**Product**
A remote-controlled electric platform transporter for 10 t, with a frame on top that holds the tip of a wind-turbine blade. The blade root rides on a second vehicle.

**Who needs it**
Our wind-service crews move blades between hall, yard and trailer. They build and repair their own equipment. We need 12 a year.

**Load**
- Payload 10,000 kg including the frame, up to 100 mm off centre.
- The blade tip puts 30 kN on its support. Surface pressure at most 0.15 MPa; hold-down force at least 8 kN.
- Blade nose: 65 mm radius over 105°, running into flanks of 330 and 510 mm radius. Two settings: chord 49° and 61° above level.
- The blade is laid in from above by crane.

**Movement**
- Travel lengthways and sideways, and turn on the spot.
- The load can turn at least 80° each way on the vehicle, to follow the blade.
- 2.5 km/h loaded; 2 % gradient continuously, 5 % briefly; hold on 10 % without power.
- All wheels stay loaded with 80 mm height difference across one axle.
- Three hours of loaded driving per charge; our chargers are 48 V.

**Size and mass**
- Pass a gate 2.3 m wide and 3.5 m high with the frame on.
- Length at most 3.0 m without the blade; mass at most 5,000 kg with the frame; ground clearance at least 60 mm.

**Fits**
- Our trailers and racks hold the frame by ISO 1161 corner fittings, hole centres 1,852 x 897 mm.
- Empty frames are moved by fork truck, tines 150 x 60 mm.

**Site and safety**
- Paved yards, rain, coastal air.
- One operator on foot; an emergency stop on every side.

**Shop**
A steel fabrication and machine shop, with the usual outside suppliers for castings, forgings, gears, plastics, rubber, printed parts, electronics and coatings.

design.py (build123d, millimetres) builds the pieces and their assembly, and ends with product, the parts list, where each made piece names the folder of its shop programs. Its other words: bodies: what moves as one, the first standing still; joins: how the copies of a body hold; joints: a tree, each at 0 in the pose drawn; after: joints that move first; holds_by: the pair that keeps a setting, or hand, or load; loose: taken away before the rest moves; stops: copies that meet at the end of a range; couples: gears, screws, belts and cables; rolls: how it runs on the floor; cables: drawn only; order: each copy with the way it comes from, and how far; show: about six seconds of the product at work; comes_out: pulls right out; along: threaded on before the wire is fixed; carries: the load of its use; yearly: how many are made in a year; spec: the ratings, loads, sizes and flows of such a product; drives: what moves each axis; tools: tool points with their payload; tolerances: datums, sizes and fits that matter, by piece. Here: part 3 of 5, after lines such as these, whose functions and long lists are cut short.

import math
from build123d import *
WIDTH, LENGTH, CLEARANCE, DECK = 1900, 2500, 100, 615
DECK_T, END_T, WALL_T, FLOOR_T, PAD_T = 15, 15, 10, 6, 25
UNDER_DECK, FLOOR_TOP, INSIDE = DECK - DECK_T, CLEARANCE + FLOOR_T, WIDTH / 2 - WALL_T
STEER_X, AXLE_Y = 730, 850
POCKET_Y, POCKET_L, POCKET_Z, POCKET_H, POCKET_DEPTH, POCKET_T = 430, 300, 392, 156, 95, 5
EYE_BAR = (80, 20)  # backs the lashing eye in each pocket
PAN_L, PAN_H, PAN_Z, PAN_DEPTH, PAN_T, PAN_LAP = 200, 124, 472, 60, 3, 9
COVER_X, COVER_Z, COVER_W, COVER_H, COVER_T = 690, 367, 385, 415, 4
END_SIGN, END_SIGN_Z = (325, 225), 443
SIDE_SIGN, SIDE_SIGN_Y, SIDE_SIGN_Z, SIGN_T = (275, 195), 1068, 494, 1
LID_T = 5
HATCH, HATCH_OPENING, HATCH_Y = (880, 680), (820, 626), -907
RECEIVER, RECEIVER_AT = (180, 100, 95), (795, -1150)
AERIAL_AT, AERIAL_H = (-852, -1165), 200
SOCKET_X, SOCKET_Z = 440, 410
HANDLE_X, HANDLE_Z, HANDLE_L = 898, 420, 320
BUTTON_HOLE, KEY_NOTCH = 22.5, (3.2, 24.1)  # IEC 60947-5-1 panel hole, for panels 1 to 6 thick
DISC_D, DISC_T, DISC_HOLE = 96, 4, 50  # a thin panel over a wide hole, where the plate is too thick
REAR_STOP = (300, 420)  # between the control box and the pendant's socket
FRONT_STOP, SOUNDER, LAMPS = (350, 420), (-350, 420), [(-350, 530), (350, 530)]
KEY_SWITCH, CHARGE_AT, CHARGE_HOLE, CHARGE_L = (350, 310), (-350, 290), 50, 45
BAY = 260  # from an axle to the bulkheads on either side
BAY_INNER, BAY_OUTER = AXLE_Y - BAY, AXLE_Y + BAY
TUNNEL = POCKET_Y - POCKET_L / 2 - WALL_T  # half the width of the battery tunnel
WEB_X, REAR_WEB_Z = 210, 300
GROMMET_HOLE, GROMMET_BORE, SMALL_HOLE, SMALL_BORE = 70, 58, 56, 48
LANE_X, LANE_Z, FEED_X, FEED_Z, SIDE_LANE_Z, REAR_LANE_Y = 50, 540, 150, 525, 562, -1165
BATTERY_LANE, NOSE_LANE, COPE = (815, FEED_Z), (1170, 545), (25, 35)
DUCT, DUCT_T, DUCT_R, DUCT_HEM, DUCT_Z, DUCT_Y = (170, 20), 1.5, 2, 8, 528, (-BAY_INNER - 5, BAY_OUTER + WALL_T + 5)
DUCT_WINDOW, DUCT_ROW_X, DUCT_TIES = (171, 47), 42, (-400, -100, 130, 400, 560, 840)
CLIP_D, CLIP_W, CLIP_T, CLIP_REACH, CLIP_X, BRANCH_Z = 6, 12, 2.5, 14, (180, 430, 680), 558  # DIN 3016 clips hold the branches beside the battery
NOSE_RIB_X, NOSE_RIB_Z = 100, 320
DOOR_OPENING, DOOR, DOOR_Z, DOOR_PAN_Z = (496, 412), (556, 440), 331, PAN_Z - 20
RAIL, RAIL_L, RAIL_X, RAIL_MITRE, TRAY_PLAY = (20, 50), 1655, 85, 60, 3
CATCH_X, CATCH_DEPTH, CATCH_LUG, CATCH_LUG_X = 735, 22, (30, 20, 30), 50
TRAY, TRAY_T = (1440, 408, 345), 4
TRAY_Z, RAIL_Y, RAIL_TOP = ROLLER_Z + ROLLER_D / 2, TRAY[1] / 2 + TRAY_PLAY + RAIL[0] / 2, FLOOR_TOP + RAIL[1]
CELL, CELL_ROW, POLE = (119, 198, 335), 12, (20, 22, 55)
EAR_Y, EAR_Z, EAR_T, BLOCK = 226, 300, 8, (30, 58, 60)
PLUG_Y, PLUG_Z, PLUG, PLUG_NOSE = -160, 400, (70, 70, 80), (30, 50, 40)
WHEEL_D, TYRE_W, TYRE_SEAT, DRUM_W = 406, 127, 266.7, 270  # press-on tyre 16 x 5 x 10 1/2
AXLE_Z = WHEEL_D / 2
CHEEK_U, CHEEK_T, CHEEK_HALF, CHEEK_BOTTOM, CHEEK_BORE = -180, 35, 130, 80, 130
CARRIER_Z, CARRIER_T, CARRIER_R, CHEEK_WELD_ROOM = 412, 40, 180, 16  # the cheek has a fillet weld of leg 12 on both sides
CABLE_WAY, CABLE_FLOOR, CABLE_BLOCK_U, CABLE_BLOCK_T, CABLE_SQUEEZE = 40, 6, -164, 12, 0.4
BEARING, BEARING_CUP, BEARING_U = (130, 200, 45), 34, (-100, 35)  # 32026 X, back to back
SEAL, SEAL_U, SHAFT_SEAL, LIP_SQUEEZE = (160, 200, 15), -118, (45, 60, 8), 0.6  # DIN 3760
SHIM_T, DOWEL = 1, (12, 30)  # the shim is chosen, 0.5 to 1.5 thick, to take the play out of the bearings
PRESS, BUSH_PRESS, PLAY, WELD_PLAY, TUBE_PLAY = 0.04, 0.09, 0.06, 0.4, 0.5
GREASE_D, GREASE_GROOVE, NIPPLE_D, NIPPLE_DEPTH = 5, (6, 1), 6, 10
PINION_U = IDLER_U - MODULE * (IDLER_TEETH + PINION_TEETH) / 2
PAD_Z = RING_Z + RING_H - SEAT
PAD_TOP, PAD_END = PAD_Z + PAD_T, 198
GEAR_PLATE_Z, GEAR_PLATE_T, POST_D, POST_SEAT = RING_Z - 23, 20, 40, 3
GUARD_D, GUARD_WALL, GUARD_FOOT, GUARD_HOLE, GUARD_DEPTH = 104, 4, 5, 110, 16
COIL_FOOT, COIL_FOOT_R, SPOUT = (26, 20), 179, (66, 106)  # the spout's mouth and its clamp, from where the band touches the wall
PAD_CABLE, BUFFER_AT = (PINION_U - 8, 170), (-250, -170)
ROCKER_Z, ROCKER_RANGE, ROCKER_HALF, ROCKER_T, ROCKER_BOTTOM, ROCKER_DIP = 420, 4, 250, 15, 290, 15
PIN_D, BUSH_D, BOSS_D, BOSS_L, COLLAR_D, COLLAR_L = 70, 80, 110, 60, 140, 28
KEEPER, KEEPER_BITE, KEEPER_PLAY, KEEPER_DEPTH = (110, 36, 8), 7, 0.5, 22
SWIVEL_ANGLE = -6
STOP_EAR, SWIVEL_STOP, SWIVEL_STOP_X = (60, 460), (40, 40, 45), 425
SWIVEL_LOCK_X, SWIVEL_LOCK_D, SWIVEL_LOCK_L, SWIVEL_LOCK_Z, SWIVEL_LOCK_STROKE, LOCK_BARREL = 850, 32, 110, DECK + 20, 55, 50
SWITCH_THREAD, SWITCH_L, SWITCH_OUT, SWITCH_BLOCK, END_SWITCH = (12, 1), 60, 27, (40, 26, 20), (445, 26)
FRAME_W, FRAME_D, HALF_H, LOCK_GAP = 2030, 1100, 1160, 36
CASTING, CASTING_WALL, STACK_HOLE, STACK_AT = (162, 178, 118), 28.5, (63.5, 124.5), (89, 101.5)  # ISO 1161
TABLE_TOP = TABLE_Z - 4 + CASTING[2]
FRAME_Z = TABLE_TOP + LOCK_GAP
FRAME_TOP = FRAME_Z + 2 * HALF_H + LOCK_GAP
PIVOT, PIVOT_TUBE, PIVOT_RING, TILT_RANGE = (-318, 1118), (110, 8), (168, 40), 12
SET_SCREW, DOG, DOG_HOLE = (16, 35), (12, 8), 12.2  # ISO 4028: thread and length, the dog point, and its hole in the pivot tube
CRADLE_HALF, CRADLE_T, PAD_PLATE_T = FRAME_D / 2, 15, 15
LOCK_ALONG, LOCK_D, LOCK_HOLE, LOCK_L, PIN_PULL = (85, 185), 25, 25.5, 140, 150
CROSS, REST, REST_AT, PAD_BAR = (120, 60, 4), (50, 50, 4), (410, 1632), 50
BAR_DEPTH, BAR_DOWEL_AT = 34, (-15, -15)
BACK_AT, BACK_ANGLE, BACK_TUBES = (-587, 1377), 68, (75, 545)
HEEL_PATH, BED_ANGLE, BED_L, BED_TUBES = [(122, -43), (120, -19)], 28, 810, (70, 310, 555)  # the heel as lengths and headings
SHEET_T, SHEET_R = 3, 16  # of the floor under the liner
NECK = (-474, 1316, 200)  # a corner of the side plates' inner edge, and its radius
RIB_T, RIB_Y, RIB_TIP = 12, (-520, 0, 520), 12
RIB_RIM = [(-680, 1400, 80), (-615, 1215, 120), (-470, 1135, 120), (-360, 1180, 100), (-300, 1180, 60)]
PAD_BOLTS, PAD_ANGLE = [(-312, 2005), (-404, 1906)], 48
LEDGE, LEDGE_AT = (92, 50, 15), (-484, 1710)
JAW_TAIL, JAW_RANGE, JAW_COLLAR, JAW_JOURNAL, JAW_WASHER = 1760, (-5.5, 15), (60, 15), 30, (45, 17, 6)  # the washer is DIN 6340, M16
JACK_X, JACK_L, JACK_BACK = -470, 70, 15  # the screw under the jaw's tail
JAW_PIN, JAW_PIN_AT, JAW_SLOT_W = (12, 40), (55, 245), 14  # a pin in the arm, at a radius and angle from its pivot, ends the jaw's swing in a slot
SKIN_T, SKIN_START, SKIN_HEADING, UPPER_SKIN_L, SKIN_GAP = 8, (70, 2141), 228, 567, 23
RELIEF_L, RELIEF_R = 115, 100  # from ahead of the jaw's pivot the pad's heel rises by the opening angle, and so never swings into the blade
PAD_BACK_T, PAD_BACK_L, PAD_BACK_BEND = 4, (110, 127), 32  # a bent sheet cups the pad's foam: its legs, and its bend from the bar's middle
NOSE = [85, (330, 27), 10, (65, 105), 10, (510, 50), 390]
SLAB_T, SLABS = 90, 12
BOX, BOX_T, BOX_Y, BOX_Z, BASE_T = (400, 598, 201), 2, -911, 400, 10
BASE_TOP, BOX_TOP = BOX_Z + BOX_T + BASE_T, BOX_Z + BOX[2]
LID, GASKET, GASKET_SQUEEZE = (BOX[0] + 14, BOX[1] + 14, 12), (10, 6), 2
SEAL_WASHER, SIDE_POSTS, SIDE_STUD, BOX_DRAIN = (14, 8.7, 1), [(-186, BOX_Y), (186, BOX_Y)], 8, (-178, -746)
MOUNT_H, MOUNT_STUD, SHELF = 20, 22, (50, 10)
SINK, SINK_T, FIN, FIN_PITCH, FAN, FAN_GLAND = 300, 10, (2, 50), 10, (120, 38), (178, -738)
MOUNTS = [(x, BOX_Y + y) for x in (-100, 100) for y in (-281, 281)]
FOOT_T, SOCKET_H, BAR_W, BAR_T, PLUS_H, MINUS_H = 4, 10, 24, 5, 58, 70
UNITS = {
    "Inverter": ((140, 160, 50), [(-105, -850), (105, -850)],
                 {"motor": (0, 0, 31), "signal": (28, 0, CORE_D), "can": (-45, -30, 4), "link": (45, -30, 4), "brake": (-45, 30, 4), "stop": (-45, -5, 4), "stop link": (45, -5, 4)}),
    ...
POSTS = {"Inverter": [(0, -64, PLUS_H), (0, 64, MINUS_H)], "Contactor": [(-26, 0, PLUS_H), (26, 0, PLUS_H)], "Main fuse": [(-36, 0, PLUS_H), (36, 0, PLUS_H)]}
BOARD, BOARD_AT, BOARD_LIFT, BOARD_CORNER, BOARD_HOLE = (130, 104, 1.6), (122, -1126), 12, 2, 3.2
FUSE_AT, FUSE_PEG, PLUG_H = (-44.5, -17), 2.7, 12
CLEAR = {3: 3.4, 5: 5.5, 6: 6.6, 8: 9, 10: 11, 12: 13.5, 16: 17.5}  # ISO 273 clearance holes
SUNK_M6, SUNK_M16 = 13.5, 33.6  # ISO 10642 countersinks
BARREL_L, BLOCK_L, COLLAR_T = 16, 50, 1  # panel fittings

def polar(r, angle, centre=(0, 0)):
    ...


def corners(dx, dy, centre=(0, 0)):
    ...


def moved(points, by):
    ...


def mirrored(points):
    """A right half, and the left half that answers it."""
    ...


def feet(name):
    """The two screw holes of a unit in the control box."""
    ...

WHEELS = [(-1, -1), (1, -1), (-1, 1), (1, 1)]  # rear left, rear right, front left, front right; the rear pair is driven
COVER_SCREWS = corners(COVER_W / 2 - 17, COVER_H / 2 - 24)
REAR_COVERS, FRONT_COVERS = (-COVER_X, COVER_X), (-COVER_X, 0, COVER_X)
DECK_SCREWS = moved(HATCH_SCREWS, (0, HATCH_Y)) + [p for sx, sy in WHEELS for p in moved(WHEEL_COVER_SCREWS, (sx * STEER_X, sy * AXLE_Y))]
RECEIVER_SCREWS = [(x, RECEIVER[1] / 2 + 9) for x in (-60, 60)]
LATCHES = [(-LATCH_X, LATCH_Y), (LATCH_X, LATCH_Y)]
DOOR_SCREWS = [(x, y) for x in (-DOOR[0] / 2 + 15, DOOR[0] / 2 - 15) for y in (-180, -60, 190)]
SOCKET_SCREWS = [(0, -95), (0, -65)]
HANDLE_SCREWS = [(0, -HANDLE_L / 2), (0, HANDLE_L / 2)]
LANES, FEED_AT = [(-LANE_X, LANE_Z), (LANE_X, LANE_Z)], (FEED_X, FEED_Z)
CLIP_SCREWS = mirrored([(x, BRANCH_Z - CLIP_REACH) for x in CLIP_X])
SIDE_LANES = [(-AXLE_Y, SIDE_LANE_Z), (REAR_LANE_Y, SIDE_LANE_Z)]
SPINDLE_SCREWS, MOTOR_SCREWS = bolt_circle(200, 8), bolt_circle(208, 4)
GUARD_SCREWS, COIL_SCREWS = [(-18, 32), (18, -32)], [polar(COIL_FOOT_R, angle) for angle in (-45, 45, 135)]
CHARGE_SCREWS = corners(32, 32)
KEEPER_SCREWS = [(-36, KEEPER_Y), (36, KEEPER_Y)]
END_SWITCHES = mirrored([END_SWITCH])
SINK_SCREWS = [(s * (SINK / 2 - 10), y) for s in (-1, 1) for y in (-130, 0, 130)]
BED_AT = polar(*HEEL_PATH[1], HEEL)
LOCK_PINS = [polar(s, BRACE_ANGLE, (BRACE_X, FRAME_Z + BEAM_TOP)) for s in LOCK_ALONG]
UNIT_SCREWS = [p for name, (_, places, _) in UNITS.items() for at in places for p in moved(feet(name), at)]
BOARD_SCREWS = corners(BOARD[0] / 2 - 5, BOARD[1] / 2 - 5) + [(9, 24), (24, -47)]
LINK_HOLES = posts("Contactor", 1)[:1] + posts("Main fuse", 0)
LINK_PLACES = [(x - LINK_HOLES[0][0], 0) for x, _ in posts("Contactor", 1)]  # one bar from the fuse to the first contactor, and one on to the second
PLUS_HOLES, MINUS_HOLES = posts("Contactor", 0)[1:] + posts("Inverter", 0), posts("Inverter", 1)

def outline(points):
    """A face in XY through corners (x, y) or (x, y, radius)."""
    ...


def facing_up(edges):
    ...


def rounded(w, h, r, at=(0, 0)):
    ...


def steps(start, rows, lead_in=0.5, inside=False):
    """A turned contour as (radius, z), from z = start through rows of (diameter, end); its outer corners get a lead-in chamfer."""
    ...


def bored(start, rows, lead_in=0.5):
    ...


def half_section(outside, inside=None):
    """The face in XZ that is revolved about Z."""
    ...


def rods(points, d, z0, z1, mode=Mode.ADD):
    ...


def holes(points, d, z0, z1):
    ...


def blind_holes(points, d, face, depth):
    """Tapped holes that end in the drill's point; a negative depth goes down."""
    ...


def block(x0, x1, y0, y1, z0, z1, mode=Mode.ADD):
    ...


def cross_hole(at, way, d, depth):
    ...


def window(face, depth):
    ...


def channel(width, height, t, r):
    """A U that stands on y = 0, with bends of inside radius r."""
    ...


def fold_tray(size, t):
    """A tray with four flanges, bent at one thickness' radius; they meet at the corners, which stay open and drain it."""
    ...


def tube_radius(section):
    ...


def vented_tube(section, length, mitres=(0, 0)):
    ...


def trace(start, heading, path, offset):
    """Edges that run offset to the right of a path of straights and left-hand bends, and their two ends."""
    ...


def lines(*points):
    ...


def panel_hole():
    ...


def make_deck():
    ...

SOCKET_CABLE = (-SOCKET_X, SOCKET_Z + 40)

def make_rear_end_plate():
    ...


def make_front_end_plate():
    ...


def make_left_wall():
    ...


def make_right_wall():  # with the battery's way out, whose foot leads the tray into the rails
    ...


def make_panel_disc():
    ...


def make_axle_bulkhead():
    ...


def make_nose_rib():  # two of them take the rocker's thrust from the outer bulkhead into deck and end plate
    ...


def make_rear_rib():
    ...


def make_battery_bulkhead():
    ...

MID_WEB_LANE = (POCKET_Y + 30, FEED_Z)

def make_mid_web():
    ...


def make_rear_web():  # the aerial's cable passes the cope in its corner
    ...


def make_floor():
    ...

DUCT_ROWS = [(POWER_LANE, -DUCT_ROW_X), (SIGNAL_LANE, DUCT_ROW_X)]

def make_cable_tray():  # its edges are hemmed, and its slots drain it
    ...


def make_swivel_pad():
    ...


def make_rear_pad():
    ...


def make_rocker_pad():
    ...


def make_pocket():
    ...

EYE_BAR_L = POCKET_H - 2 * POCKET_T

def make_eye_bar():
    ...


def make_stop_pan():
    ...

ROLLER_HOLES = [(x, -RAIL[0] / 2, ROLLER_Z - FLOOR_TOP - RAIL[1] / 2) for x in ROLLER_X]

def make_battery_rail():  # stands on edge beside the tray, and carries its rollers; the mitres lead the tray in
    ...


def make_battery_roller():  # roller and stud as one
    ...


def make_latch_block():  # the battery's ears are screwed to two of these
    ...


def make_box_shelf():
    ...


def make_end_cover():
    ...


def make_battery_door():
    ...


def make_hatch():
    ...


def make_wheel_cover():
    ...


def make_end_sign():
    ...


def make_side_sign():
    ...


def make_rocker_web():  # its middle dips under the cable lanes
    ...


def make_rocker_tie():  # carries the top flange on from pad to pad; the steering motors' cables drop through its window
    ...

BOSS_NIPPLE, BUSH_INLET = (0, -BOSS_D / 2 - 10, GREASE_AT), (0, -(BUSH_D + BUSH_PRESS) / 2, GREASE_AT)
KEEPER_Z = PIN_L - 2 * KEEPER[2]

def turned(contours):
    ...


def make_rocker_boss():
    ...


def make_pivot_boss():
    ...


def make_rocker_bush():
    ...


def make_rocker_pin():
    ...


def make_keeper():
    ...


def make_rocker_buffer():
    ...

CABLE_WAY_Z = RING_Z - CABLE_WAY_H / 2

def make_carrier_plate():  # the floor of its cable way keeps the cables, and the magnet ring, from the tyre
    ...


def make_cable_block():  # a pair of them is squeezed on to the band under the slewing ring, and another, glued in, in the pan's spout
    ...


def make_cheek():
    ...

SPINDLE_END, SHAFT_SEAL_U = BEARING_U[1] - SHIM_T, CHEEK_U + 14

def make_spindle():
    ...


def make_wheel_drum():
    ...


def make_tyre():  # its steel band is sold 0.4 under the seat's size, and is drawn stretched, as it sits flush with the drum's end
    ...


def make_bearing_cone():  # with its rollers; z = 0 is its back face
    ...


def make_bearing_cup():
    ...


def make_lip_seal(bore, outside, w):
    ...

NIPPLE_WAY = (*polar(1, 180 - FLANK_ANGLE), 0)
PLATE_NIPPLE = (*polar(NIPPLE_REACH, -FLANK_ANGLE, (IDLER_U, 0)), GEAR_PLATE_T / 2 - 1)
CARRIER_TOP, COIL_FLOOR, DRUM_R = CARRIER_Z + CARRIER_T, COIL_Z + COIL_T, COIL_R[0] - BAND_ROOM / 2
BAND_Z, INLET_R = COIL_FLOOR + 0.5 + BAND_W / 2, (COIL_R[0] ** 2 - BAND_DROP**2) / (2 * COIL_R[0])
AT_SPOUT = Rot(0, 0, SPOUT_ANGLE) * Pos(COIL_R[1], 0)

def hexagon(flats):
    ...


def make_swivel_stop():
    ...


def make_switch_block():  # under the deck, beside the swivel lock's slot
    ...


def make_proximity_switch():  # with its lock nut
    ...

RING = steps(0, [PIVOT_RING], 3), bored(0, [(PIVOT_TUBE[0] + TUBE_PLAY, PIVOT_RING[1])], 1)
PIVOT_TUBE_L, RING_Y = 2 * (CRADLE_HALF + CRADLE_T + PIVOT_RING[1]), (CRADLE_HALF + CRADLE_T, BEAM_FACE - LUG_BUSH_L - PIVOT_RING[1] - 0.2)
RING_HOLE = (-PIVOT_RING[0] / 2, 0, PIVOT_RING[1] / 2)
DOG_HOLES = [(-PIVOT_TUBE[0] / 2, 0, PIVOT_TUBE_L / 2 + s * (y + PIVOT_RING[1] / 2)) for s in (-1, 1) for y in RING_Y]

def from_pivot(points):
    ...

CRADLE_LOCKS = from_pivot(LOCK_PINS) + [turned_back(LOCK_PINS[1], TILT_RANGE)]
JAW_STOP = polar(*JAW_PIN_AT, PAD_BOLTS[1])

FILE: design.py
def jaw_slot():
    (r, angle), half = JAW_PIN_AT, math.radians(JAW_RANGE[1] - JAW_RANGE[0]) / 2
    slot = rounded(JAW_SLOT_W, 2 * r * math.sin(half) + JAW_PIN[0], JAW_SLOT_W / 2, (r * math.cos(half), 0))
    return Pos(*from_pivot(PAD_BOLTS)[1]) * Rot(0, 0, angle + sum(JAW_RANGE) / 2) * slot


def make_cradle_plate():  # with the heel ribs, its neck bears 240 MPa under the pad's 17 kN
    x, z = PIVOT
    rim = [(-447, 1085, 10), (x - 70, 1085, 10), (x - 50, z - 70, 20), (x + 50, z - 70, 20), (x + 70, 1072, 10), (15, 1072, 40), (45, 1170, 40), (5, 1222, 20), (-95, 1232, 8),
           (460, 1590, 15), (460, 1704, 15), (*polar(45, BED_ANGLE, BED_AT), 120), NECK, (*polar(10, BACK_ANGLE, BACK_AT), 40), (*polar(645, BACK_ANGLE, BACK_AT), 10),
           (-452, 1970, 15), (-737, 1346, 20), (-714, 1290, 15), (-515, 1258, 150), (-447, 1210, 40)]
    with BuildPart() as p:
        extrude(outline(from_pivot(rim)), CRADLE_T)
        holes([(0, 0)], PIVOT_TUBE[0] + 1, 0, CRADLE_T)
        holes(CRADLE_LOCKS, LOCK_HOLE, 0, CRADLE_T)
        holes(from_pivot(PAD_BOLTS[1:]), JAW_JOURNAL, 0, CRADLE_T)
        window(jaw_slot(), CRADLE_T)
    return p.part


JAW_Y, JAW_PLAY = CRADLE_HALF + CRADLE_T + JAW_COLLAR[1], 0.3  # the journal is shorter than the arm is thick, so that the arm screw clamps the arm
JAW_BOSS_END = JAW_COLLAR[1] + PAD_PLATE_T - 1
JAW_BOSS = steps(-CRADLE_T, [(JAW_JOURNAL - WELD_PLAY, 0), JAW_COLLAR, (JAW_JOURNAL - JAW_PLAY, JAW_BOSS_END)], 1)


def make_jaw_boss():
    with BuildPart() as p:
        revolve(half_section(JAW_BOSS), Axis.Z)
        holes([(0, 0)], 16, -CRADLE_T, JAW_BOSS_END)
    return p.part


def bent_path(legs, r):
    """Legs from corner to corner, as (length, heading), turned into straights and bends."""
    angles = [0, *((b - a) % 360 for (_, a), (_, b) in zip(legs, legs[1:])), 0]
    cuts = [r * math.tan(math.radians(angle / 2)) for angle in angles]
    return [step for k, (length, _) in enumerate(legs) for step in ((r, angles[k]), length - cuts[k] - cuts[k + 1])][1:]


FLOOR_LEGS = [(BACK_TUBES[0] + CROSS[0] / 2, BACK_ANGLE + 180), *HEEL_PATH, (BED_TUBES[-1] + CROSS[0] / 2, BED_ANGLE)]
FLOOR_PATH, FLOOR_START = bent_path(FLOOR_LEGS, SHEET_R), polar(FLOOR_LEGS[0][0], BACK_ANGLE, BACK_AT)


def band(start, heading, path, offsets):
    """The strip between two offsets of a path."""
    (inner, a, b), (outer, c, d) = (trace(start, heading, path, offset) for offset in offsets)
    return facing_up(inner + outer + lines(a, c) + lines(b, d))


def bent_sheet(path, t, width):
    with BuildPart() as p:
        extrude(Plane.XZ * band((0, t), 0, path, (0, t)), width / 2, both=True)
    return p.part


def make_cradle_floor():  # backs the liner from the lower back tube round the heel to the last bed tube
    return bent_sheet(FLOOR_PATH, SHEET_T, 2 * CRADLE_HALF)


def under_back(along, depth):
    return polar(SHEET_T + depth, BACK_ANGLE + 90, polar(along, BACK_ANGLE, BACK_AT))


def under_bed(along, depth):
    return polar(SHEET_T + depth, BED_ANGLE - 90, polar(along, BED_ANGLE, BED_AT))


def make_heel_rib():  # takes the jaw's thrust round the heel, from the lower back tube to the first bed tube, and laps two walls of each
    (w, h, _), r = CROSS, tube_radius(CROSS)
    back, bed = BACK_TUBES[0] - w / 2, BED_TUBES[0] - w / 2
    floor, first, last = trace(polar(back, BACK_ANGLE, BACK_AT), BACK_ANGLE + 180, bent_path([(back, BACK_ANGLE + 180), *HEEL_PATH, (bed, BED_ANGLE)], SHEET_R), SHEET_T)

    def lap(under, start):
        return [(*under(start, h), r), under(start + w - r, h), (*under(start + w - r, h + RIB_TIP), 6)]

    with BuildPart() as p:
        extrude(outline([first, *lap(under_back, back), *RIB_RIM, *reversed(lap(under_bed, bed)), last]), RIB_T)
        window(facing_up(floor + lines(last, first)), RIB_T)
    return p.part


def make_cross_tube():
    return vented_tube(CROSS, 2 * CRADLE_HALF)


def make_rest_tube():
    return vented_tube(REST, 2 * CRADLE_HALF)


def make_pivot_ring():  # two are welded to the cradle; two more stand against the bushes, and take the vehicle's pull and braking
    with BuildPart() as p:
        revolve(half_section(*RING), Axis.Z)
        cross_hole(RING_HOLE, (1, 0, 0), SET_SCREW[0], PIVOT_RING[0])
    return p.part


def make_pivot_tube():  # each ring has two dog points in its wall, which bear 125 MPa when the brakes hold their whole 23.6 kN
    with BuildPart() as p:
        rods([(0, 0)], PIVOT_TUBE[0], 0, PIVOT_TUBE_L)
        holes([(0, 0)], PIVOT_TUBE[0] - 2 * PIVOT_TUBE[1], 0, PIVOT_TUBE_L)
        for at in DOG_HOLES:
            cross_hole(at, (1, 0, 0), DOG_HOLE, PIVOT_TUBE[0])
    return p.part


DOG_CONE = (SET_SCREW[0] - DOG[0]) / 2
SET_SCREW_TOP = (PIVOT_TUBE[0] + DOG[0] - DOG_HOLE) / 2 + SET_SCREW[1] - DOG[1]  # its cone seats on the hole's edge

def make_set_screw():
    (d, length), (dog, dog_l) = SET_SCREW, DOG
    with BuildPart() as p:
        revolve(half_section([*steps(-length, [(dog, dog_l - length)])[:2], (dog / 2, dog_l - length), (d / 2, dog_l + DOG_CONE - length), (d / 2, 0)]), Axis.Z)
        window(hexagon(d / 2), -0.6 * d)
    return p.part


JACK_Y = JAW_Y + PAD_PLATE_T / 2
JACK_HOLE = (JACK_X - LEDGE_AT[0], JACK_Y - CRADLE_HALF - CRADLE_T)


def make_ledge():  # its screw pushes the arm's tail up, and so the pad on to the blade
    x = LEDGE[0] / 2
    with BuildPart() as p:
        extrude(outline(mirrored([(x, 0), (x, LEDGE[1], 10)])), LEDGE[2] / 2, both=True)
        holes([JACK_HOLE], 16, -LEDGE[2], LEDGE[2])
    return p.part


BAR_DOWEL = polar(math.hypot(*BAR_DOWEL_AT), PAD_ANGLE + math.degrees(math.atan2(*BAR_DOWEL_AT[::-1])), PAD_BOLTS[0])


def make_pad_plate():
    with BuildPart() as p:
        extrude(outline(from_pivot([(-483, JAW_TAIL, 4), (-436, JAW_TAIL, 8), (-217, 2002, 12), (-277, 2048, 15), (-339, 2044, 15), (-435, 1928, 30)])), PAD_PLATE_T)
        for at, d in zip(from_pivot([*PAD_BOLTS, BAR_DOWEL, JAW_STOP]), (CLEAR[16], JAW_JOURNAL, DOWEL[0], JAW_PIN[0])):
            holes([at], d, 0, PAD_PLATE_T)
    return p.part


PAD_BAR_L, BAR_DOWEL_DEPTH = 2 * JAW_Y, DOWEL[1] - PAD_PLATE_T + 2


def make_pad_bar():
    with BuildPart() as p:
        block(-PAD_BAR / 2, PAD_BAR / 2, -PAD_BAR / 2, PAD_BAR / 2, 0, PAD_BAR_L)
        for z, way in ((0, 1), (PAD_BAR_L, -1)):
            blind_holes([(0, 0)], 16, z, way * BAR_DEPTH)
            blind_holes([BAR_DOWEL_AT], DOWEL[0], z, way * BAR_DOWEL_DEPTH)
    return p.part


NOSE_START = polar(UPPER_SKIN_L + SKIN_GAP, SKIN_HEADING, SKIN_START)
LINER_W = SLABS * SLAB_T


def make_lower_liner():
    edges, first, last = trace(from_pivot([NOSE_START])[0], SKIN_HEADING, NOSE, SKIN_T)
    back_l = 462
    back, top, tip = trace(from_pivot([polar(back_l, BACK_ANGLE, BACK_AT)])[0], BACK_ANGLE + 180, bent_path([(back_l, BACK_ANGLE + 180), *HEEL_PATH, (BED_L, BED_ANGLE)], SHEET_R), 0)
    with BuildPart() as p:
        extrude(facing_up(edges + back + lines(last, tip) + lines(top, first)), SLAB_T)
    return p.part


PAD_CORNER = polar(PAD_BACK_BEND, PAD_ANGLE, polar(PAD_BAR / 2 + PAD_BACK_T, PAD_ANGLE - 90, PAD_BOLTS[0]))
PAD_BACK_LEGS = list(zip(PAD_BACK_L, (180, PAD_ANGLE + 180)))
PAD_BACK_PATH, PAD_BACK_START = bent_path(PAD_BACK_LEGS, PAD_BACK_T), polar(PAD_BACK_L[0], 0, PAD_CORNER)
RELIEF_ANGLE, RELIEF_AT = PAD_ANGLE - JAW_RANGE[1], polar(SKIN_T, SKIN_HEADING - 90, polar(UPPER_SKIN_L - RELIEF_L, SKIN_HEADING, SKIN_START))
PAD_FACE, PAD_HEEL = bent_path([(RELIEF_L, RELIEF_ANGLE), (UPPER_SKIN_L - RELIEF_L, PAD_ANGLE)], RELIEF_R), polar(-RELIEF_L, RELIEF_ANGLE, RELIEF_AT)


def make_pad_back():
    return bent_sheet(PAD_BACK_PATH, PAD_BACK_T, LINER_W)


def make_upper_liner():
    tip = polar((PAD_CORNER[1] - RELIEF_AT[1]) / math.sin(math.radians(PAD_ANGLE)), PAD_ANGLE, RELIEF_AT)
    rim = [PAD_HEEL, (*RELIEF_AT, RELIEF_R), tip, (*PAD_CORNER, PAD_BACK_T), polar(*PAD_BACK_LEGS[1], PAD_CORNER), polar(8, PAD_ANGLE - 90, polar(484, BACK_ANGLE, BACK_AT))]
    with BuildPart() as p:
        extrude(outline(from_pivot(rim)), SLAB_T)
    return p.part


def make_lower_skin():
    return bent_sheet(NOSE, SKIN_T, LINER_W)


def make_upper_skin():
    return bent_sheet(PAD_FACE, SKIN_T, LINER_W)


def make_lock_pin():  # its balls and their button are left out
    return turned((steps(-LOCK_L, [(LOCK_D - 0.2, 0), (38, 14)], 2),))


# ---------------------------------------------------------------- battery
PLUG_X = TRAY[0] / 2 + PLUG[0]  # where the plug's halves meet


def make_battery_tray():  # it has an eye at each end, to pull and to lift it by; rolled out to half its length, its lugs meet the catch screws
    (w, length, h), plug_top, lug_z = TRAY, PLUG_Z - TRAY_Z, RAIL_TOP + 2 - TRAY_Z
    with BuildPart() as p:
        block(-w / 2, w / 2, -length / 2, length / 2, 0, h)
        block(TRAY_T - w / 2, w / 2 - TRAY_T, TRAY_T - length / 2, length / 2 - TRAY_T, TRAY_T, h, Mode.SUBTRACT)
        for s in (-1, 1):
            block(w / 2 - EAR_T, w / 2, s * length / 2, s * (EAR_Y + 12), EAR_Z - TRAY_Z - 30, EAR_Z - TRAY_Z + 30)
            cross_hole((w / 2, s * EAR_Y, EAR_Z - TRAY_Z), (-1, 0, 0), CLEAR[12], EAR_T)
            block(CATCH_LUG_X - CATCH_LUG[0], CATCH_LUG_X, s * length / 2, s * (length / 2 + CATCH_LUG[1]), lug_z, lug_z + CATCH_LUG[2])
            extrude(Plane.XZ * outline([(s * w / 2, 200), (s * (w / 2 + 55), 230, 20), (s * (w / 2 + 55), 300, 25), (s * w / 2, 300)]), 6, both=True)
            cross_hole((s * (w / 2 + 27), -6, 270), (0, 1, 0), 30, 12)
        block(w / 2, PLUG_X, PLUG_Y - PLUG[1] / 2, PLUG_Y + PLUG[1] / 2, plug_top - PLUG[2], plug_top)
        window(Plane((PLUG_X, PLUG_Y, plug_top - PLUG[2] / 2), x_dir=(0, 1, 0), z_dir=(-1, 0, 0)) * rounded(*PLUG_NOSE[1:], 8), PLUG_NOSE[0] + 1)
    return p.part


def make_battery_plug():  # the vehicle's half, with its pull handle
    with BuildPart() as p:
        extrude(rounded(*PLUG[1:], 4), 55)
        extrude(rounded(*PLUG_NOSE[1:], 8), -PLUG_NOSE[0])
        extrude(Plane.XZ * (rounded(100, 55, 14, (0, 72)) - rounded(80, 33, 6, (0, 72))), 7, both=True)
    return p.part


def make_battery_cell():
    w, length, h = CELL
    with BuildPart() as p:
        block(-w / 2, w / 2, -length / 2, length / 2, 0, h)
        rods([(0, -POLE[2]), (0, POLE[2])], POLE[0], h, h + POLE[1])
        rods([(0, 0)], 34, h, h + 14)
    return p.part


def make_cell_link():
    with BuildPart() as p:
        extrude(rounded(CELL[0] + 26, 26, 13), 10)
    return p.part


def make_row_link():
    with BuildPart() as p:
        extrude(rounded(26, CELL[1] - 2 * POLE[2] + 26, 13), 10)
    return p.part


# ---------------------------------------------------------------- control box
BOX_FRONT_HOLES = [*LANES, FEED_AT]
SIDE_ENTRIES = [(-1, -AXLE_Y), (1, -AXLE_Y), (1, REAR_LANE_Y)]
BOX_MOUNTS, BOX_POSTS, BOX_GLANDS = (moved(places, (0, -BOX_Y)) for places in (MOUNTS, SIDE_POSTS, [FAN_GLAND, BOX_DRAIN]))
BASE = (BOX[0] - 10, BOX[1] - 10)


def make_control_box():  # floor and sides; its front and back are welded in, tight all round
    with BuildPart() as p:
        extrude(Plane.XZ * channel(BOX[0], BOX[2], BOX_T, BOX_T), BOX[1] / 2, both=True)
        holes(BOX_MOUNTS, CLEAR[8], 0, BOX_T)
        holes(SINK_SCREWS, CLEAR[6], 0, BOX_T)
        holes(BOX_GLANDS, 12.5, 0, BOX_T)
        for s, y in SIDE_ENTRIES:
            cross_hole((0, y - BOX_Y, SIDE_LANE_Z - BOX_Z), (s, 0, 0), SMALL_HOLE, BOX[0])
    return p.part


def box_end(lanes):
    x = BOX[0] / 2 - BOX_T
    with BuildPart() as p:
        extrude(outline(mirrored([(x, BOX_Z + BOX_T, BOX_T), (x, BOX_TOP)])), BOX_T)
        for at in lanes:
            holes([at], GROMMET_HOLE, 0, BOX_T)
    return p.part


def make_box_front():
    return box_end(BOX_FRONT_HOLES)


def make_box_back():
    return box_end([])


# the base plate gives its 350 W through the floor, which is bare and has heat paste on both sides, to the heat sink: 21 K over the air
def make_heat_sink():
    count = (SINK - 50) // FIN_PITCH + 1
    with BuildPart() as p:
        block(-SINK / 2, SINK / 2, -SINK / 2, SINK / 2, -SINK_T, 0)
        with Locations((0, 0, -SINK_T - FIN[1] / 2)), GridLocations(FIN_PITCH, 0, count, 1):
            Box(FIN[0], SINK, FIN[1])
        holes(SINK_SCREWS, CLEAR[6], -SINK_T, 0)
    return p.part


def make_sink_fans():  # two fans side by side behind their guards; the blades are left out
    side, h = FAN
    fans = [(-side / 2, 0), (side / 2, 0)]
    with BuildPart() as p:
        extrude(rounded(2 * side, side, 8), -h)
        holes(fans, side - 6, -h, 0)
        rods(fans, 50, -h, -4)
        for k in range(-5, 6):
            block(-side, side, 10 * k - 1, 10 * k + 1, -h, 2 - h)
    return p.part


def make_fan_gland():
    with BuildPart() as p:
        revolve(half_section([(6, -8), (6, 5.5), (8.4, 5.5), (8.4, 16), (6, 22)]), Axis.Z)
        extrude(hexagon(15), 3.5)
        holes([(0, 0)], 5, -8, 22)
    return p.part


def make_box_drain():  # lets condensation out and the box breathe; its labyrinth is left out
    with BuildPart() as p:
        rods([(0, 0)], 12, -BASE_T, 0)
        extrude(hexagon(17), 8)
        holes([(0, 0)], 5, -BASE_T, 6)
        cross_hole((-10, 0, 4), (1, 0, 0), 3, 20)
    return p.part


def make_base_plate():
    with BuildPart() as p:
        extrude(rounded(*BASE, 6), BASE_T)
        holes(BOX_MOUNTS, CLEAR[8], 0, BASE_T)
        holes(SINK_SCREWS, 6, 0, BASE_T)
        holes(BOX_GLANDS, 12, 0, BASE_T)
        holes(BOX_POSTS, 8, 0, BASE_T)
        holes(moved(UNIT_SCREWS, (0, -BOX_Y)), 5, 0, BASE_T)
        holes(moved(BOARD_SCREWS, (BOARD_AT[0], BOARD_AT[1] - BOX_Y)), 3, 0, BASE_T)
    return p.part


def make_box_lid():  # its flanges hang over the walls, shed the rain, and keep it from bowing on the gasket
    with BuildPart() as p:
        fold_tray(LID, BOX_T)
        holes(BOX_MOUNTS + BOX_POSTS, CLEAR[8], 0, BOX_T)
    return p.part


def make_lid_gasket():  # on the flat of the lid, over the walls' edge
    flat = [side - 4 * BOX_T for side in LID[:2]]
    with BuildPart() as p:
        extrude(rounded(*flat, 4) - rounded(*(side - 2 * GASKET[0] for side in flat), 2), GASKET[1])
    return p.part


def make_unit(name):
    """A bought electrical unit on two feet, with its sockets and terminal posts on top."""
    (w, length, h), _, sockets = UNITS[name]
    with BuildPart() as p:
        extrude(rounded(w, length + 24, 4), FOOT_T)
        extrude(rounded(w, length, 6), h)
        holes(feet(name), CLEAR[5], 0, FOOT_T)
        for x, y, d in sockets.values():
            rods([(x, y)], d + 7, h, h + SOCKET_H)
        for x, y, top in POSTS.get(name, []):
            rods([(x, y)], 20, h, top)
            holes([(x, y)], 8, top - 18, top)
    return p.part


def bar_between(a, b):
    return rounded(abs(b[0] - a[0]) + BAR_W + 4, abs(b[1] - a[1]) + BAR_W + 4, 4, ((a[0] + b[0]) / 2, (a[1] + b[1]) / 2))


def make_fuse_bar():
    with BuildPart() as p:
        extrude(bar_between(*LINK_HOLES), BAR_T)
        holes(LINK_HOLES, CLEAR[8], 0, BAR_T)
    return p.part


def make_minus_bar():
    with BuildPart() as p:
        extrude(bar_between(*MINUS_HOLES), BAR_T)
        holes(MINUS_HOLES, CLEAR[8], 0, BAR_T)
    return p.part


def make_plus_bar():
    (x, y), (left, row), (right, _) = PLUS_HOLES
    h = BAR_W / 2 + 2
    with BuildPart() as p:
        extrude(outline([(x - h, y + h, 4), (x - h, y - 62, 4), (-h, y - 62, 4), (-h, row + h, 4), (left - h, row + h, 4), (left - h, row - h, 4), (right + h, row - h, 4), (right + h, row + h, 4),
                         (h, row + h, 4), (h, y - 62 + 2 * h, 4), (x + h, y - 62 + 2 * h, 4), (x + h, y + h, 4)]), BAR_T)
        holes(PLUS_HOLES, CLEAR[8], 0, BAR_T)
    return p.part


def make_relay_board():
    with BuildPart() as p:
        extrude(rounded(*BOARD[:2], BOARD_CORNER), BOARD[2])
        holes(BOARD_SCREWS, BOARD_HOLE, 0, BOARD[2])
        holes([FUSE_AT], FUSE_PEG, 0, BOARD[2])
    return p.part


def make_spacer(d, flats, length, stud):
    with BuildPart() as p:
        extrude(hexagon(flats), length)
        rods([(0, 0)], d, -stud, 0)
        holes([(0, 0)], d, length - 2.5 * d, length)
    return p.part


def make_rubber_mount():
    with BuildPart() as p:
        rods([(0, 0)], 30, 0, MOUNT_H)
        rods([(0, 0)], 8, -SHELF[1], 0)
        holes([(0, 0)], 8, MOUNT_H - 12, MOUNT_H)
    return p.part


def grommet_rim(hole, t):
    r = hole / 2
    return [(r + 3, -3), (r + 3, 0), (r, 0), (r, t), (r + 3, t), (r + 3, t + 3)]


def make_grommet(hole, bore):
    return turned((grommet_rim(hole, WALL_T), bored(-3, [(bore, WALL_T + 3)], 2)))


def make_cable_entry(hole, lane):  # it seals and grips each cable; the slits that let the plugs through are left out
    with BuildPart() as p:
        revolve(half_section(grommet_rim(hole + CABLE_SQUEEZE, BOX_T)), Axis.Z)
        for d, x, y in lane.values():
            holes([(x, y)], d, -3, BOX_T + 3)
    return p.part


# ---------------------------------------------------------------- fittings; z = 0 is the face that they are fixed to
def barrel_key():
    block(-KEY_NOTCH[0] / 2 + 0.1, KEY_NOTCH[0] / 2 - 0.1, 0, KEY_NOTCH[1] - BUTTON_HOLE / 2 - 0.3, -PAN_T, 0)


def make_stop_button():
    with BuildPart() as p:
        revolve(Plane.XZ * outline([(0, -BARREL_L), (11, -BARREL_L), (11, 0), (15, 0), (15, 18), (20, 18), (20, 32, 8), (0, 34)]), Axis.Z)
        barrel_key()
    return p.part


def make_stop_collar():
    with BuildPart() as p:
        rods([(0, 0)], 90, 0, COLLAR_T)
        window(panel_hole(), COLLAR_T)
    return p.part


def make_panel_head(d, h):  # lamp, sounder or key switch
    with BuildPart() as p:
        revolve(Plane.XZ * outline([(0, -BARREL_L), (11, -BARREL_L), (11, 0), (d / 2, 0), (d / 2, h, h / 2), (0, h)]), Axis.Z)
        barrel_key()
    return p.part


def make_panel_block():  # screws on to the barrel from behind, and takes the cable
    with BuildPart() as p:
        revolve(half_section(steps(-BLOCK_L, [(40, 0)], 1)), Axis.Z)
        holes([(0, 0)], 22, -BARREL_L, 0)
    return p.part


def make_charging_socket():
    with BuildPart() as p:
        extrude(rounded(80, 80, 8), FOOT_T)
        revolve(half_section(steps(-END_T - CHARGE_L, [(CHARGE_HOLE - 2, 0), (62, 26)], 2)), Axis.Z)
        holes(CHARGE_SCREWS, CLEAR[6], 0, FOOT_T)
    return p.part


RECEIVER_GLANDS = {"aerial": (-8, 0), "radio": (8, 0), "stop": (0, -12)}


def make_receiver():
    w, length, h = RECEIVER
    with BuildPart() as p:
        extrude(rounded(w, length, 8), h - 22)
        extrude(Pos(0, 0, h - 22) * rounded(w + 4, length + 4, 10), 22)
        chamfer(p.faces().sort_by(Axis.Z)[-1].edges(), 4)
        extrude(rounded(w - 30, 40, 4, (0, length / 2)), FOOT_T)
        holes(RECEIVER_SCREWS, CLEAR[6], 0, FOOT_T)
        rods(corners(w / 2 - 16, length / 2 - 16), 12, h, h + 6)
        rods(RECEIVER_GLANDS.values(), 13, -8, 0)
    return p.part


def make_aerial():
    return turned(([(8, -DECK_T - 5), (8, 0), (16, 0), (16, 10), (8, 34), (4, 40), (3, AERIAL_H)],))


def make_pendant_socket():
    with BuildPart() as p:
        extrude(Plane.YZ * outline([(-112, 0), (128, 0), (128, 42, 8), (55, 108, 8), (20, 96, 8), (-45, 44, 20), (-50, FOOT_T + 8), (-112, FOOT_T + 8)]), 46, both=True)
        add(Solid.make_cylinder(17, 24, Plane((0, 126, 22), z_dir=(0, 1, 0))))
        holes(SOCKET_SCREWS, CLEAR[6], 0, FOOT_T + 8)
        rods([(0, SOCKET_CABLE[1] - SOCKET_Z)], 20, -10, 0)
    return p.part


def make_corner_handle():
    y = HANDLE_L / 2 - 22
    with BuildPart() as p:
        with BuildLine(Plane.YZ) as path:
            FilletPolyline((-y, 2), (-y, 40), (y, 40), (y, 2), radius=15)
        with BuildSketch(Plane((0, -y, 2))):
            Circle(6)
        sweep(path=path.line)
        for s in (-1, 1):
            extrude(rounded(22, 52, 10, (0, s * (y + 9))), 6)
        holes(HANDLE_SCREWS, CLEAR[6], 0, 6)
    return p.part


def make_hatch_latch():
    with BuildPart() as p:
        revolve(half_section([(4, -12), (4, 0), (15, 0), (15, LID_T + 8), (11, LID_T + 11)]), Axis.Z)
        extrude(Pos(0, 0, LID_T) * rounded(70, 22, 10, (-25, 0)), 5)
    return p.part


def make_lashing_eye():
    with BuildPart() as p:
        extrude(rounded(70, 36, 8), 14)
        with Locations(Pos(0, 0, 44) * Rot(90, 0, 0)):
            Torus(30, 9)
    return p.part


# ---------------------------------------------------------------- screws; the origin lies under the head, or on top of a countersunk one
def make_screw(kind, d, length):
    tip = [(d / 2 - 0.6 * min(1, d / 5), -length), (d / 2, 0.6 * min(1, d / 5) - length)]
    cap = {3: 5.5, 5: 8.5, 6: 10, 8: 13, 10: 16, 12: 18, 16: 24, 20: 30}[d] / 2
    sunk = {6: 13.44, 16: SUNK_M16}.get(d, 0) / 2
    head, flats = {"cap": ([(d / 2, 0), (cap, 0), (cap, 0.9 * d), (cap - 0.1 * d, d)], 0.8 * d),
                   "button": ([(d / 2, 0), (0.875 * d, 0), (0.875 * d, 0.1 * d), (0.72 * d, 0.35 * d), (0.42 * d, 0.55 * d)], 0.62 * d),
                   "sunk": ([(d / 2, d / 2 - sunk), (sunk, 0)], 0.62 * d)}[kind]
    with BuildPart() as p:
        revolve(half_section(tip + head), Axis.Z)
        window(Pos(0, 0, head[-1][1] - 0.42 * d) * hexagon(flats), d)
    return p.part


def make_hexagon_bolt(d, flats, head, length):
    with BuildPart() as p:
        revolve(half_section(steps(-length, [(d, 0)], 0.6)[:2] + [(d / 2, 0)]), Axis.Z)
        extrude(hexagon(flats), head)
    return p.part


def make_nut(d, flats, h):
    with BuildPart() as p:
        extrude(hexagon(flats), h)
        holes([(0, 0)], d, 0, h)
    return p.part


def make_grease_nipple():  # DIN 71412 A
    with BuildPart() as p:
        revolve(half_section([(NIPPLE_D / 2, -5.5), (NIPPLE_D / 2, 3), (2.2, 4), (2.2, 6), (3.25, 7.5), (2.2, 10)]), Axis.Z)
        extrude(hexagon(7), 3)
    return p.part


def make_dowel(d, length):
    return turned((steps(0, [(d, length)], d / 10),))


# ---------------------------------------------------------------- where the copies stand
def across(y, x=0, z=0):
    """Upright across the vehicle: the piece's y is up, and its z points to the rear."""
    return Pos(x, y, z) * Rot(90, 0, 0)


def along(x, y=0, z=0):
    """Upright along the vehicle: the piece's y is up, and its z points to the right."""
    return Location(Plane((x, y, z), x_dir=(0, 1, 0), z_dir=(1, 0, 0)))


def slanted(at, angle, y=0):
    return Pos(at[0], y, at[1]) * Rot(0, -angle, 0)


def spread(places, points, z=0, turn=None):
    return [place * Pos(x, y, z) * (turn or Location()) for place in places for x, y in points]


def shifted(places, by):
    return [place * by for place in places]


HERE, ROUND, OVER = Location(), Rot(0, 0, 180), Rot(180, 0, 0)
BOTH = [HERE, ROUND]
SWIVELLED = Rot(0, 0, SWIVEL_ANGLE)
AT_WHEELS = [Pos(sx * STEER_X, sy * AXLE_Y) * Rot(0, 0, 90 - 90 * sx) for sx, sy in WHEELS]
AT_HUBS = shifted(AT_WHEELS, along(0, 0, AXLE_Z))
AT_DRIVEN, AT_GEARBOXES = AT_HUBS[:2], shifted(AT_WHEELS, Pos(PINION_U, 0, GEAR_PLATE_Z))
AT_BLOCKS = [wheel * place * half for wheel in AT_WHEELS[:2] for place in (along(CABLE_BLOCK_U, 0, CABLE_WAY_Z), AT_SPOUT * across(-SPOUT[1], 0, BAND_Z) * Rot(0, 0, 90)) for half in (HERE, OVER)]
AT_GUARD_SCREWS = spread(AT_WHEELS[:2], GUARD_SCREWS, CARRIER_TOP + GUARD_FOOT) + spread(AT_WHEELS[:2], COIL_SCREWS, PAD_TOP + GUARD_FOOT)
AT_BEARINGS = [hub * by for hub in AT_HUBS for by in (Pos(0, 0, BEARING_U[0]), Pos(0, 0, BEARING_U[1]) * OVER)]
AT_FRONT, AT_REAR = across(LENGTH / 2), ROUND * across(LENGTH / 2)
OUT_OF_REAR, OUT_OF_FRONT = across(-LENGTH / 2), ROUND * across(-LENGTH / 2)
AT_COVERS = spread([OUT_OF_REAR], [(x, COVER_Z) for x in REAR_COVERS]) + spread([OUT_OF_FRONT], [(x, COVER_Z) for x in FRONT_COVERS])
AT_DOOR = along(WIDTH / 2, 0, DOOR_Z)
AT_PANS = [ROUND * along(INSIDE - PAN_DEPTH, 0, PAN_Z), along(WIDTH / 2 - PAN_DEPTH, 0, DOOR_PAN_Z)]
AT_POCKETS = [side * along(INSIDE - POCKET_DEPTH, y, POCKET_Z) * Rot(0, 0, 90) for side in (ROUND, HERE) for y in (-POCKET_Y, POCKET_Y)]
# the panel discs: front stop, rear stop, lamps, sounder and key switch
AT_DISCS = [OUT_OF_FRONT * Pos(-FRONT_STOP[0], FRONT_STOP[1]), OUT_OF_REAR * Pos(*REAR_STOP), *(OUT_OF_FRONT * Pos(-x, z) for x, z in (*LAMPS, SOUNDER, KEY_SWITCH))]
ON_DISCS = shifted(AT_DISCS, Pos(0, 0, DISC_T))
# the outer face at each stop button, and the panel's thickness: left, right, front, rear
AT_STOPS = [(pan * Pos(0, 0, PAN_T), PAN_T) for pan in AT_PANS] + [(disc, DISC_T) for disc in ON_DISCS[:2]]
AT_SIGNALS, AT_KEY, AT_CHARGE = ON_DISCS[2:5], ON_DISCS[5], OUT_OF_FRONT * Pos(-CHARGE_AT[0], CHARGE_AT[1])
AT_BULKHEADS = [across(WALL_T - BAY_INNER), across(BAY_INNER), across(BAY_OUTER + WALL_T)]

AT_TUNNEL = [across(-TUNNEL), across(TUNNEL + WALL_T)]
AT_REAR_WEBS = [along(-WEB_X - WALL_T), along(WEB_X)]
AT_MID_WEBS = [end * place for end in (ROUND, HERE) for place in AT_REAR_WEBS]
AT_GROMMETS = spread(AT_BULKHEADS[:1], [FEED_AT]) + spread(AT_TUNNEL[:1], [BATTERY_LANE]) + spread(AT_MID_WEBS[:1], [MID_WEB_LANE])
AT_TIES = [[Pos(x, y, DUCT_Z) for y in DUCT_TIES] for _, x in DUCT_ROWS]
AT_CLIPS = spread([across(TUNNEL)], CLIP_SCREWS) + spread([ROUND * across(TUNNEL)], CLIP_SCREWS[len(CLIP_X):])
AT_NOSE_RIBS = [along(-NOSE_RIB_X - WALL_T), along(NOSE_RIB_X)]
AT_SMALL_GROMMETS = spread(AT_REAR_WEBS, SIDE_LANES[:1]) + spread(AT_REAR_WEBS[1:], SIDE_LANES[1:]) + spread(AT_NOSE_RIBS, [NOSE_LANE])
AT_BOX_FRONT, AT_SINK = across(BOX_Y + BOX[1] / 2), Pos(0, BOX_Y, BOX_Z)
AT_FRONT_ENTRIES = spread([AT_BOX_FRONT], BOX_FRONT_HOLES)
AT_SIDE_ENTRIES = [Pos(0, y) * Rot(0, 0, 90 - 90 * s) * along(BOX[0] / 2 - BOX_T, 0, SIDE_LANE_Z) for s, y in SIDE_ENTRIES]
AT_RAILS = [Pos(RAIL_X, 0, RAIL_TOP - RAIL[1] / 2) * side * Pos(0, RAIL_Y) for side in (ROUND, HERE)]
AT_ROLLERS = [rail * Pos(*at) * Rot(90, 0, 0) for rail in AT_RAILS for at in ROLLER_HOLES]
AT_SWITCHES = [*spread([HERE], END_SWITCHES, DECK), along(SWIVEL_LOCK_X - SWIVEL_LOCK_D / 2 - 2 - SWITCH_OUT, 0, UNDER_DECK - SWITCH_BLOCK[1] / 2)]
AT_PIVOTS = [Pos(0, AXLE_Y) * end for end in BOTH]
AT_ROCKER_BOSSES = shifted(AT_PIVOTS, across(ROCKER_HALF, 0, ROCKER_Z))
AT_NIPPLES = (shifted(AT_WHEELS, Pos(0, 0, GEAR_PLATE_Z) * Location(Plane(PLATE_NIPPLE, z_dir=-Vector(NIPPLE_WAY))))
              + shifted(AT_ROCKER_BOSSES, Pos(*BOSS_NIPPLE) * Rot(90, 0, 0)))
AT_OUTER_BOSS = AT_PIVOTS[1] * across(-BAY, 0, ROCKER_Z)
AT_CELLS = [((k - (CELL_ROW - 1) / 2) * CELL[0], row * CELL[1] / 2) for row in (-1, 1) for k in range(CELL_ROW)]
AT_LINKS = [(-x - CELL[0] / 2, y + math.copysign(POLE[2], y) * (-1) ** k) for row in (0, 1) for k, (x, y) in enumerate(AT_CELLS[row * CELL_ROW:(row + 1) * CELL_ROW - 1])]
POLE_TOP = TRAY_Z + TRAY_T + CELL[2] + POLE[1]
AT_HALVES = [Pos(0, 0, FRAME_Z), Pos(0, 0, FRAME_TOP) * Rot(0, 180, 0)]
SIDES = (-1, 1)
CASTING_X, CASTING_Y = FRAME_W / 2 - CASTING[0] / 2, FRAME_D / 2 - CASTING[1] / 2
# five levels of castings: the height of their middle, and whether the stacking hole looks up
LEVELS = [(TABLE_TOP - CASTING[2] / 2, 1)] + [(z + dz, up) for z in (FRAME_Z, FRAME_TOP - HALF_H) for dz, up in ((CASTING[2] / 2, -1), (HALF_H - CASTING[2] / 2, 1))]


def at_castings(hand):
    """Two copies of each hand at each level: one at the rear, one at the front."""
    return [end * Pos(hand * up * CASTING_X, -CASTING_Y, z) * Rot(0, 90 - 90 * up, 0) for z, up in LEVELS for end in BOTH]


def casting(level, sx, sy):
    hand = -sx * sy * LEVELS[level][1]
    return f"{'Right' if hand > 0 else 'Left'} casting-{2 * level + (sy > 0) + 1}"


LOCK_X, LOCK_Y = FRAME_W / 2 - STACK_AT[0], FRAME_D / 2 - STACK_AT[1]
AT_LOCKS = [Pos(sx * LOCK_X, sy * LOCK_Y, z) * Rot(0, 0, 90 - 90 * sy) for z in (TABLE_TOP, FRAME_Z + HALF_H) for sx in SIDES for sy in SIDES]
FORWARD = Rot(0, 0, 90)  # lays a tube from rear to front
DRAINING = Rot(90, 0, 0)  # turns the holes of a level tube up and down


def at_cradle(y, t):
    """The rear and the front copy of a plate that lies between y and y + t from the middle."""
    return [across(-y, *PIVOT), across(y + t, *PIVOT)]


def outward(y, at):
    """Points out of the rear and out of the front of the cradle."""
    return [across(-y, *at), Pos(at[0], y, at[1]) * Rot(0, 0, 180) * Rot(90, 0, 0)]


AT_CROSS_TUBES = ([slanted(polar(SHEET_T + CROSS[1] / 2, BACK_ANGLE + 90, polar(s, BACK_ANGLE, BACK_AT)), BACK_ANGLE + 180, -CRADLE_HALF) * FORWARD for s in BACK_TUBES]
                  + [slanted(polar(SHEET_T + CROSS[1] / 2, BED_ANGLE - 90, polar(s, BED_ANGLE, BED_AT)), BED_ANGLE, -CRADLE_HALF) * FORWARD for s in BED_TUBES])
AT_SLABS = [across((k + 1) * SLAB_T - LINER_W / 2, *PIVOT) for k in range(SLABS)]
AT_RINGS = [place for y in RING_Y for place in outward(y, PIVOT)]
AT_SET_SCREWS = [Pos(PIVOT[0], PIVOT_TUBE_L / 2 - z, PIVOT[1]) * side * along(SET_SCREW_TOP) for side in (ROUND, HERE) for _, _, z in DOG_HOLES]
AT_LOCK_PINS = [place for at in LOCK_PINS for place in outward(CRADLE_HALF + CRADLE_T, at)]
AT_JACKS = [Pos(JACK_X, s * JACK_Y) for s in SIDES]
BAR_SCREWS = [(x, y, PLUS_H + BAR_T) for x, y in [p for by in LINK_PLACES for p in moved(LINK_HOLES, by)] + PLUS_HOLES] + [(x, y, MINUS_H + BAR_T) for x, y in MINUS_HOLES]
BOARD_Z = BASE_TOP + BOARD_LIFT


def copies(piece, places):
    return [place * piece for place in places]


def carried(piece, places):
    return [SWIVELLED * place * piece for place in places]


def unit_copies(name):
    return copies(make_unit(name), spread([HERE], UNITS[name][1], BASE_TOP))


if __name__ == "__main__":
    assembly = Compound(children=[
        Pos(0, 0, UNDER_DECK) * make_deck(),  # Deck-1
        AT_REAR * make_rear_end_plate(),  # Rear end plate-1
        AT_FRONT * make_front_end_plate(),  # Front end plate-1
        along(-WIDTH / 2) * make_left_wall(),  # Left wall-1
        along(INSIDE) * make_right_wall(),  # Right wall-1
        *copies(make_axle_bulkhead(), AT_BULKHEADS),  # Axle bulkhead
        *copies(make_rear_rib(), [ROUND * across(BAY_OUTER + WALL_T), across(-BAY_OUTER)]),  # Rear rib
        *copies(make_nose_rib(), AT_NOSE_RIBS),  # Nose rib
        *copies(make_battery_bulkhead(), AT_TUNNEL),  # Battery bulkhead
        *copies(make_mid_web(), AT_MID_WEBS),  # Mid web
        *copies(make_rear_web(), AT_REAR_WEBS),  # Rear web
        Pos(0, 0, CLEARANCE) * make_floor(),  # Floor-1
        Pos(0, 0, DUCT_Z) * make_cable_tray(),  # Cable tray-1
        Pos(0, 0, UNDER_DECK - PAD_T) * make_swivel_pad(),  # Swivel pad-1
        *copies(make_swivel_stop(), [Pos(s * SWIVEL_STOP_X, -(STOP_EAR[0] + SWIVEL_STOP[1]) / 2, DECK) for s in SIDES]),  # Swivel stop
        *copies(make_rear_pad(), shifted(AT_WHEELS[:2], Pos(0, 0, PAD_Z))),  # Rear pad
        *copies(make_pivot_boss(), shifted(AT_PIVOTS, across(-BAY, 0, ROCKER_Z))),  # Pivot boss
        *copies(make_pocket(), AT_POCKETS),  # Pocket
        *copies(make_lashing_eye(), shifted(AT_POCKETS, Pos(0, 0, POCKET_T))),  # Lashing eye
        *copies(make_eye_bar(), shifted(AT_POCKETS, Pos(-EYE_BAR_L / 2, 0, -EYE_BAR[1] / 2))),  # Eye bar
        *copies(make_stop_pan(), AT_PANS),  # Stop pan
        *copies(make_panel_disc(), AT_DISCS),  # Panel disc
        AT_SWITCHES[2] * make_switch_block(),  # Switch block-1
        *copies(make_proximity_switch(), AT_SWITCHES),  # Proximity switch
        *copies(make_battery_rail(), AT_RAILS),  # Battery rail
        *copies(make_battery_roller(), AT_ROLLERS),  # Battery roller
        *copies(make_screw("cap", 12, 16), [Pos(RAIL_X + CATCH_X, s * RAIL_Y, RAIL_TOP) for s in SIDES]),  # Catch screw
        *copies(make_latch_block(), [along(TRAY[0] / 2 - EAR_T - BLOCK[0], s * (TUNNEL - BLOCK[1] / 2), EAR_Z) * Rot(0, 0, 90 * s) for s in SIDES]),  # Latch block
        *copies(make_box_shelf(), [Pos(0, y, BOX_Z - MOUNT_H - SHELF[1] / 2) for _, y in MOUNTS[:2]]),  # Box shelf
        *copies(make_end_cover(), AT_COVERS),  # End cover
        AT_DOOR * make_battery_door(),  # Battery door-1
        *copies(make_screw("button", 8, 16), spread(AT_COVERS, COVER_SCREWS, COVER_T) + spread([AT_DOOR], DOOR_SCREWS, COVER_T)),  # Cover screw
        Pos(0, HATCH_Y, DECK) * make_hatch(),  # Hatch-1
        *copies(make_wheel_cover(), shifted(AT_WHEELS, Pos(0, 0, DECK))),  # Wheel cover
        *copies(make_screw("sunk", 6, 16), spread([HERE], DECK_SCREWS, DECK + LID_T)),  # Deck screw
        *copies(make_hatch_latch(), [Pos(*at, DECK) * turn for at, turn in zip(LATCHES, (ROUND, HERE))]),  # Hatch latch
        *copies(make_end_sign(), spread([OUT_OF_REAR, OUT_OF_FRONT], [(x, END_SIGN_Z) for x in REAR_COVERS], COVER_T)),  # End sign
        *copies(make_side_sign(), [side * along(WIDTH / 2, s * SIDE_SIGN_Y, SIDE_SIGN_Z) for side in (ROUND, HERE) for s in SIDES]),  # Side sign
        *copies(make_rocker_web(), shifted(AT_PIVOTS, across(ROCKER_HALF))),  # Rocker web
        *copies(make_rocker_pad(), shifted(AT_WHEELS[2:], Pos(0, 0, PAD_Z))),  # Rocker pad
        Pos(0, AXLE_Y, PAD_Z) * make_rocker_tie(),  # Rocker tie-1
        *copies(make_rocker_boss(), AT_ROCKER_BOSSES),  # Rocker boss
        *copies(make_rocker_bush(), AT_ROCKER_BOSSES),  # Rocker bush
        *copies(make_rocker_buffer(), spread(AT_WHEELS[2:], [BUFFER_AT], PAD_TOP)),  # Rocker buffer
        AT_OUTER_BOSS * Pos(0, 0, WALL_T + COLLAR_L - KEEPER_Z) * make_rocker_pin(),  # Rocker pin-1
        AT_OUTER_BOSS * Pos(0, 0, WALL_T + COLLAR_L) * make_keeper(),  # Keeper-1
        *copies(make_screw("cap", 10, 25), spread([AT_OUTER_BOSS], KEEPER_SCREWS, WALL_T + COLLAR_L + KEEPER[2])),  # Keeper screw
        *copies(make_carrier_plate(), shifted(AT_WHEELS, Pos(0, 0, CARRIER_Z))),  # Carrier plate
        *copies(make_cheek(), shifted(AT_HUBS, Pos(0, 0, CHEEK_U))),  # Cheek
        *copies(make_cable_block(), AT_BLOCKS),  # Cable block
        *copies(make_spindle(), AT_HUBS),  # Spindle
        *copies(make_screw("cap", 16, 55), spread(AT_HUBS, SPINDLE_SCREWS, CHEEK_U, OVER)),  # Spindle screw
        *copies(make_wheel_drum(), AT_HUBS),  # Wheel drum
        *copies(make_tyre(), [hub * Pos(0, 0, s * (DRUM_W - TYRE_W) / 2) for hub in AT_HUBS for s in SIDES]),  # Tyre
        *copies(make_bearing_cone(), AT_BEARINGS),  # Bearing cone
        *copies(make_bearing_cup(), AT_BEARINGS),  # Bearing cup
        *copies(make_lip_seal(*SEAL), shifted(AT_HUBS, Pos(0, 0, SEAL_U))),  # Hub seal
        *copies(make_lip_seal(*SHAFT_SEAL), shifted(AT_DRIVEN, Pos(0, 0, SHAFT_SEAL_U))),  # Shaft seal
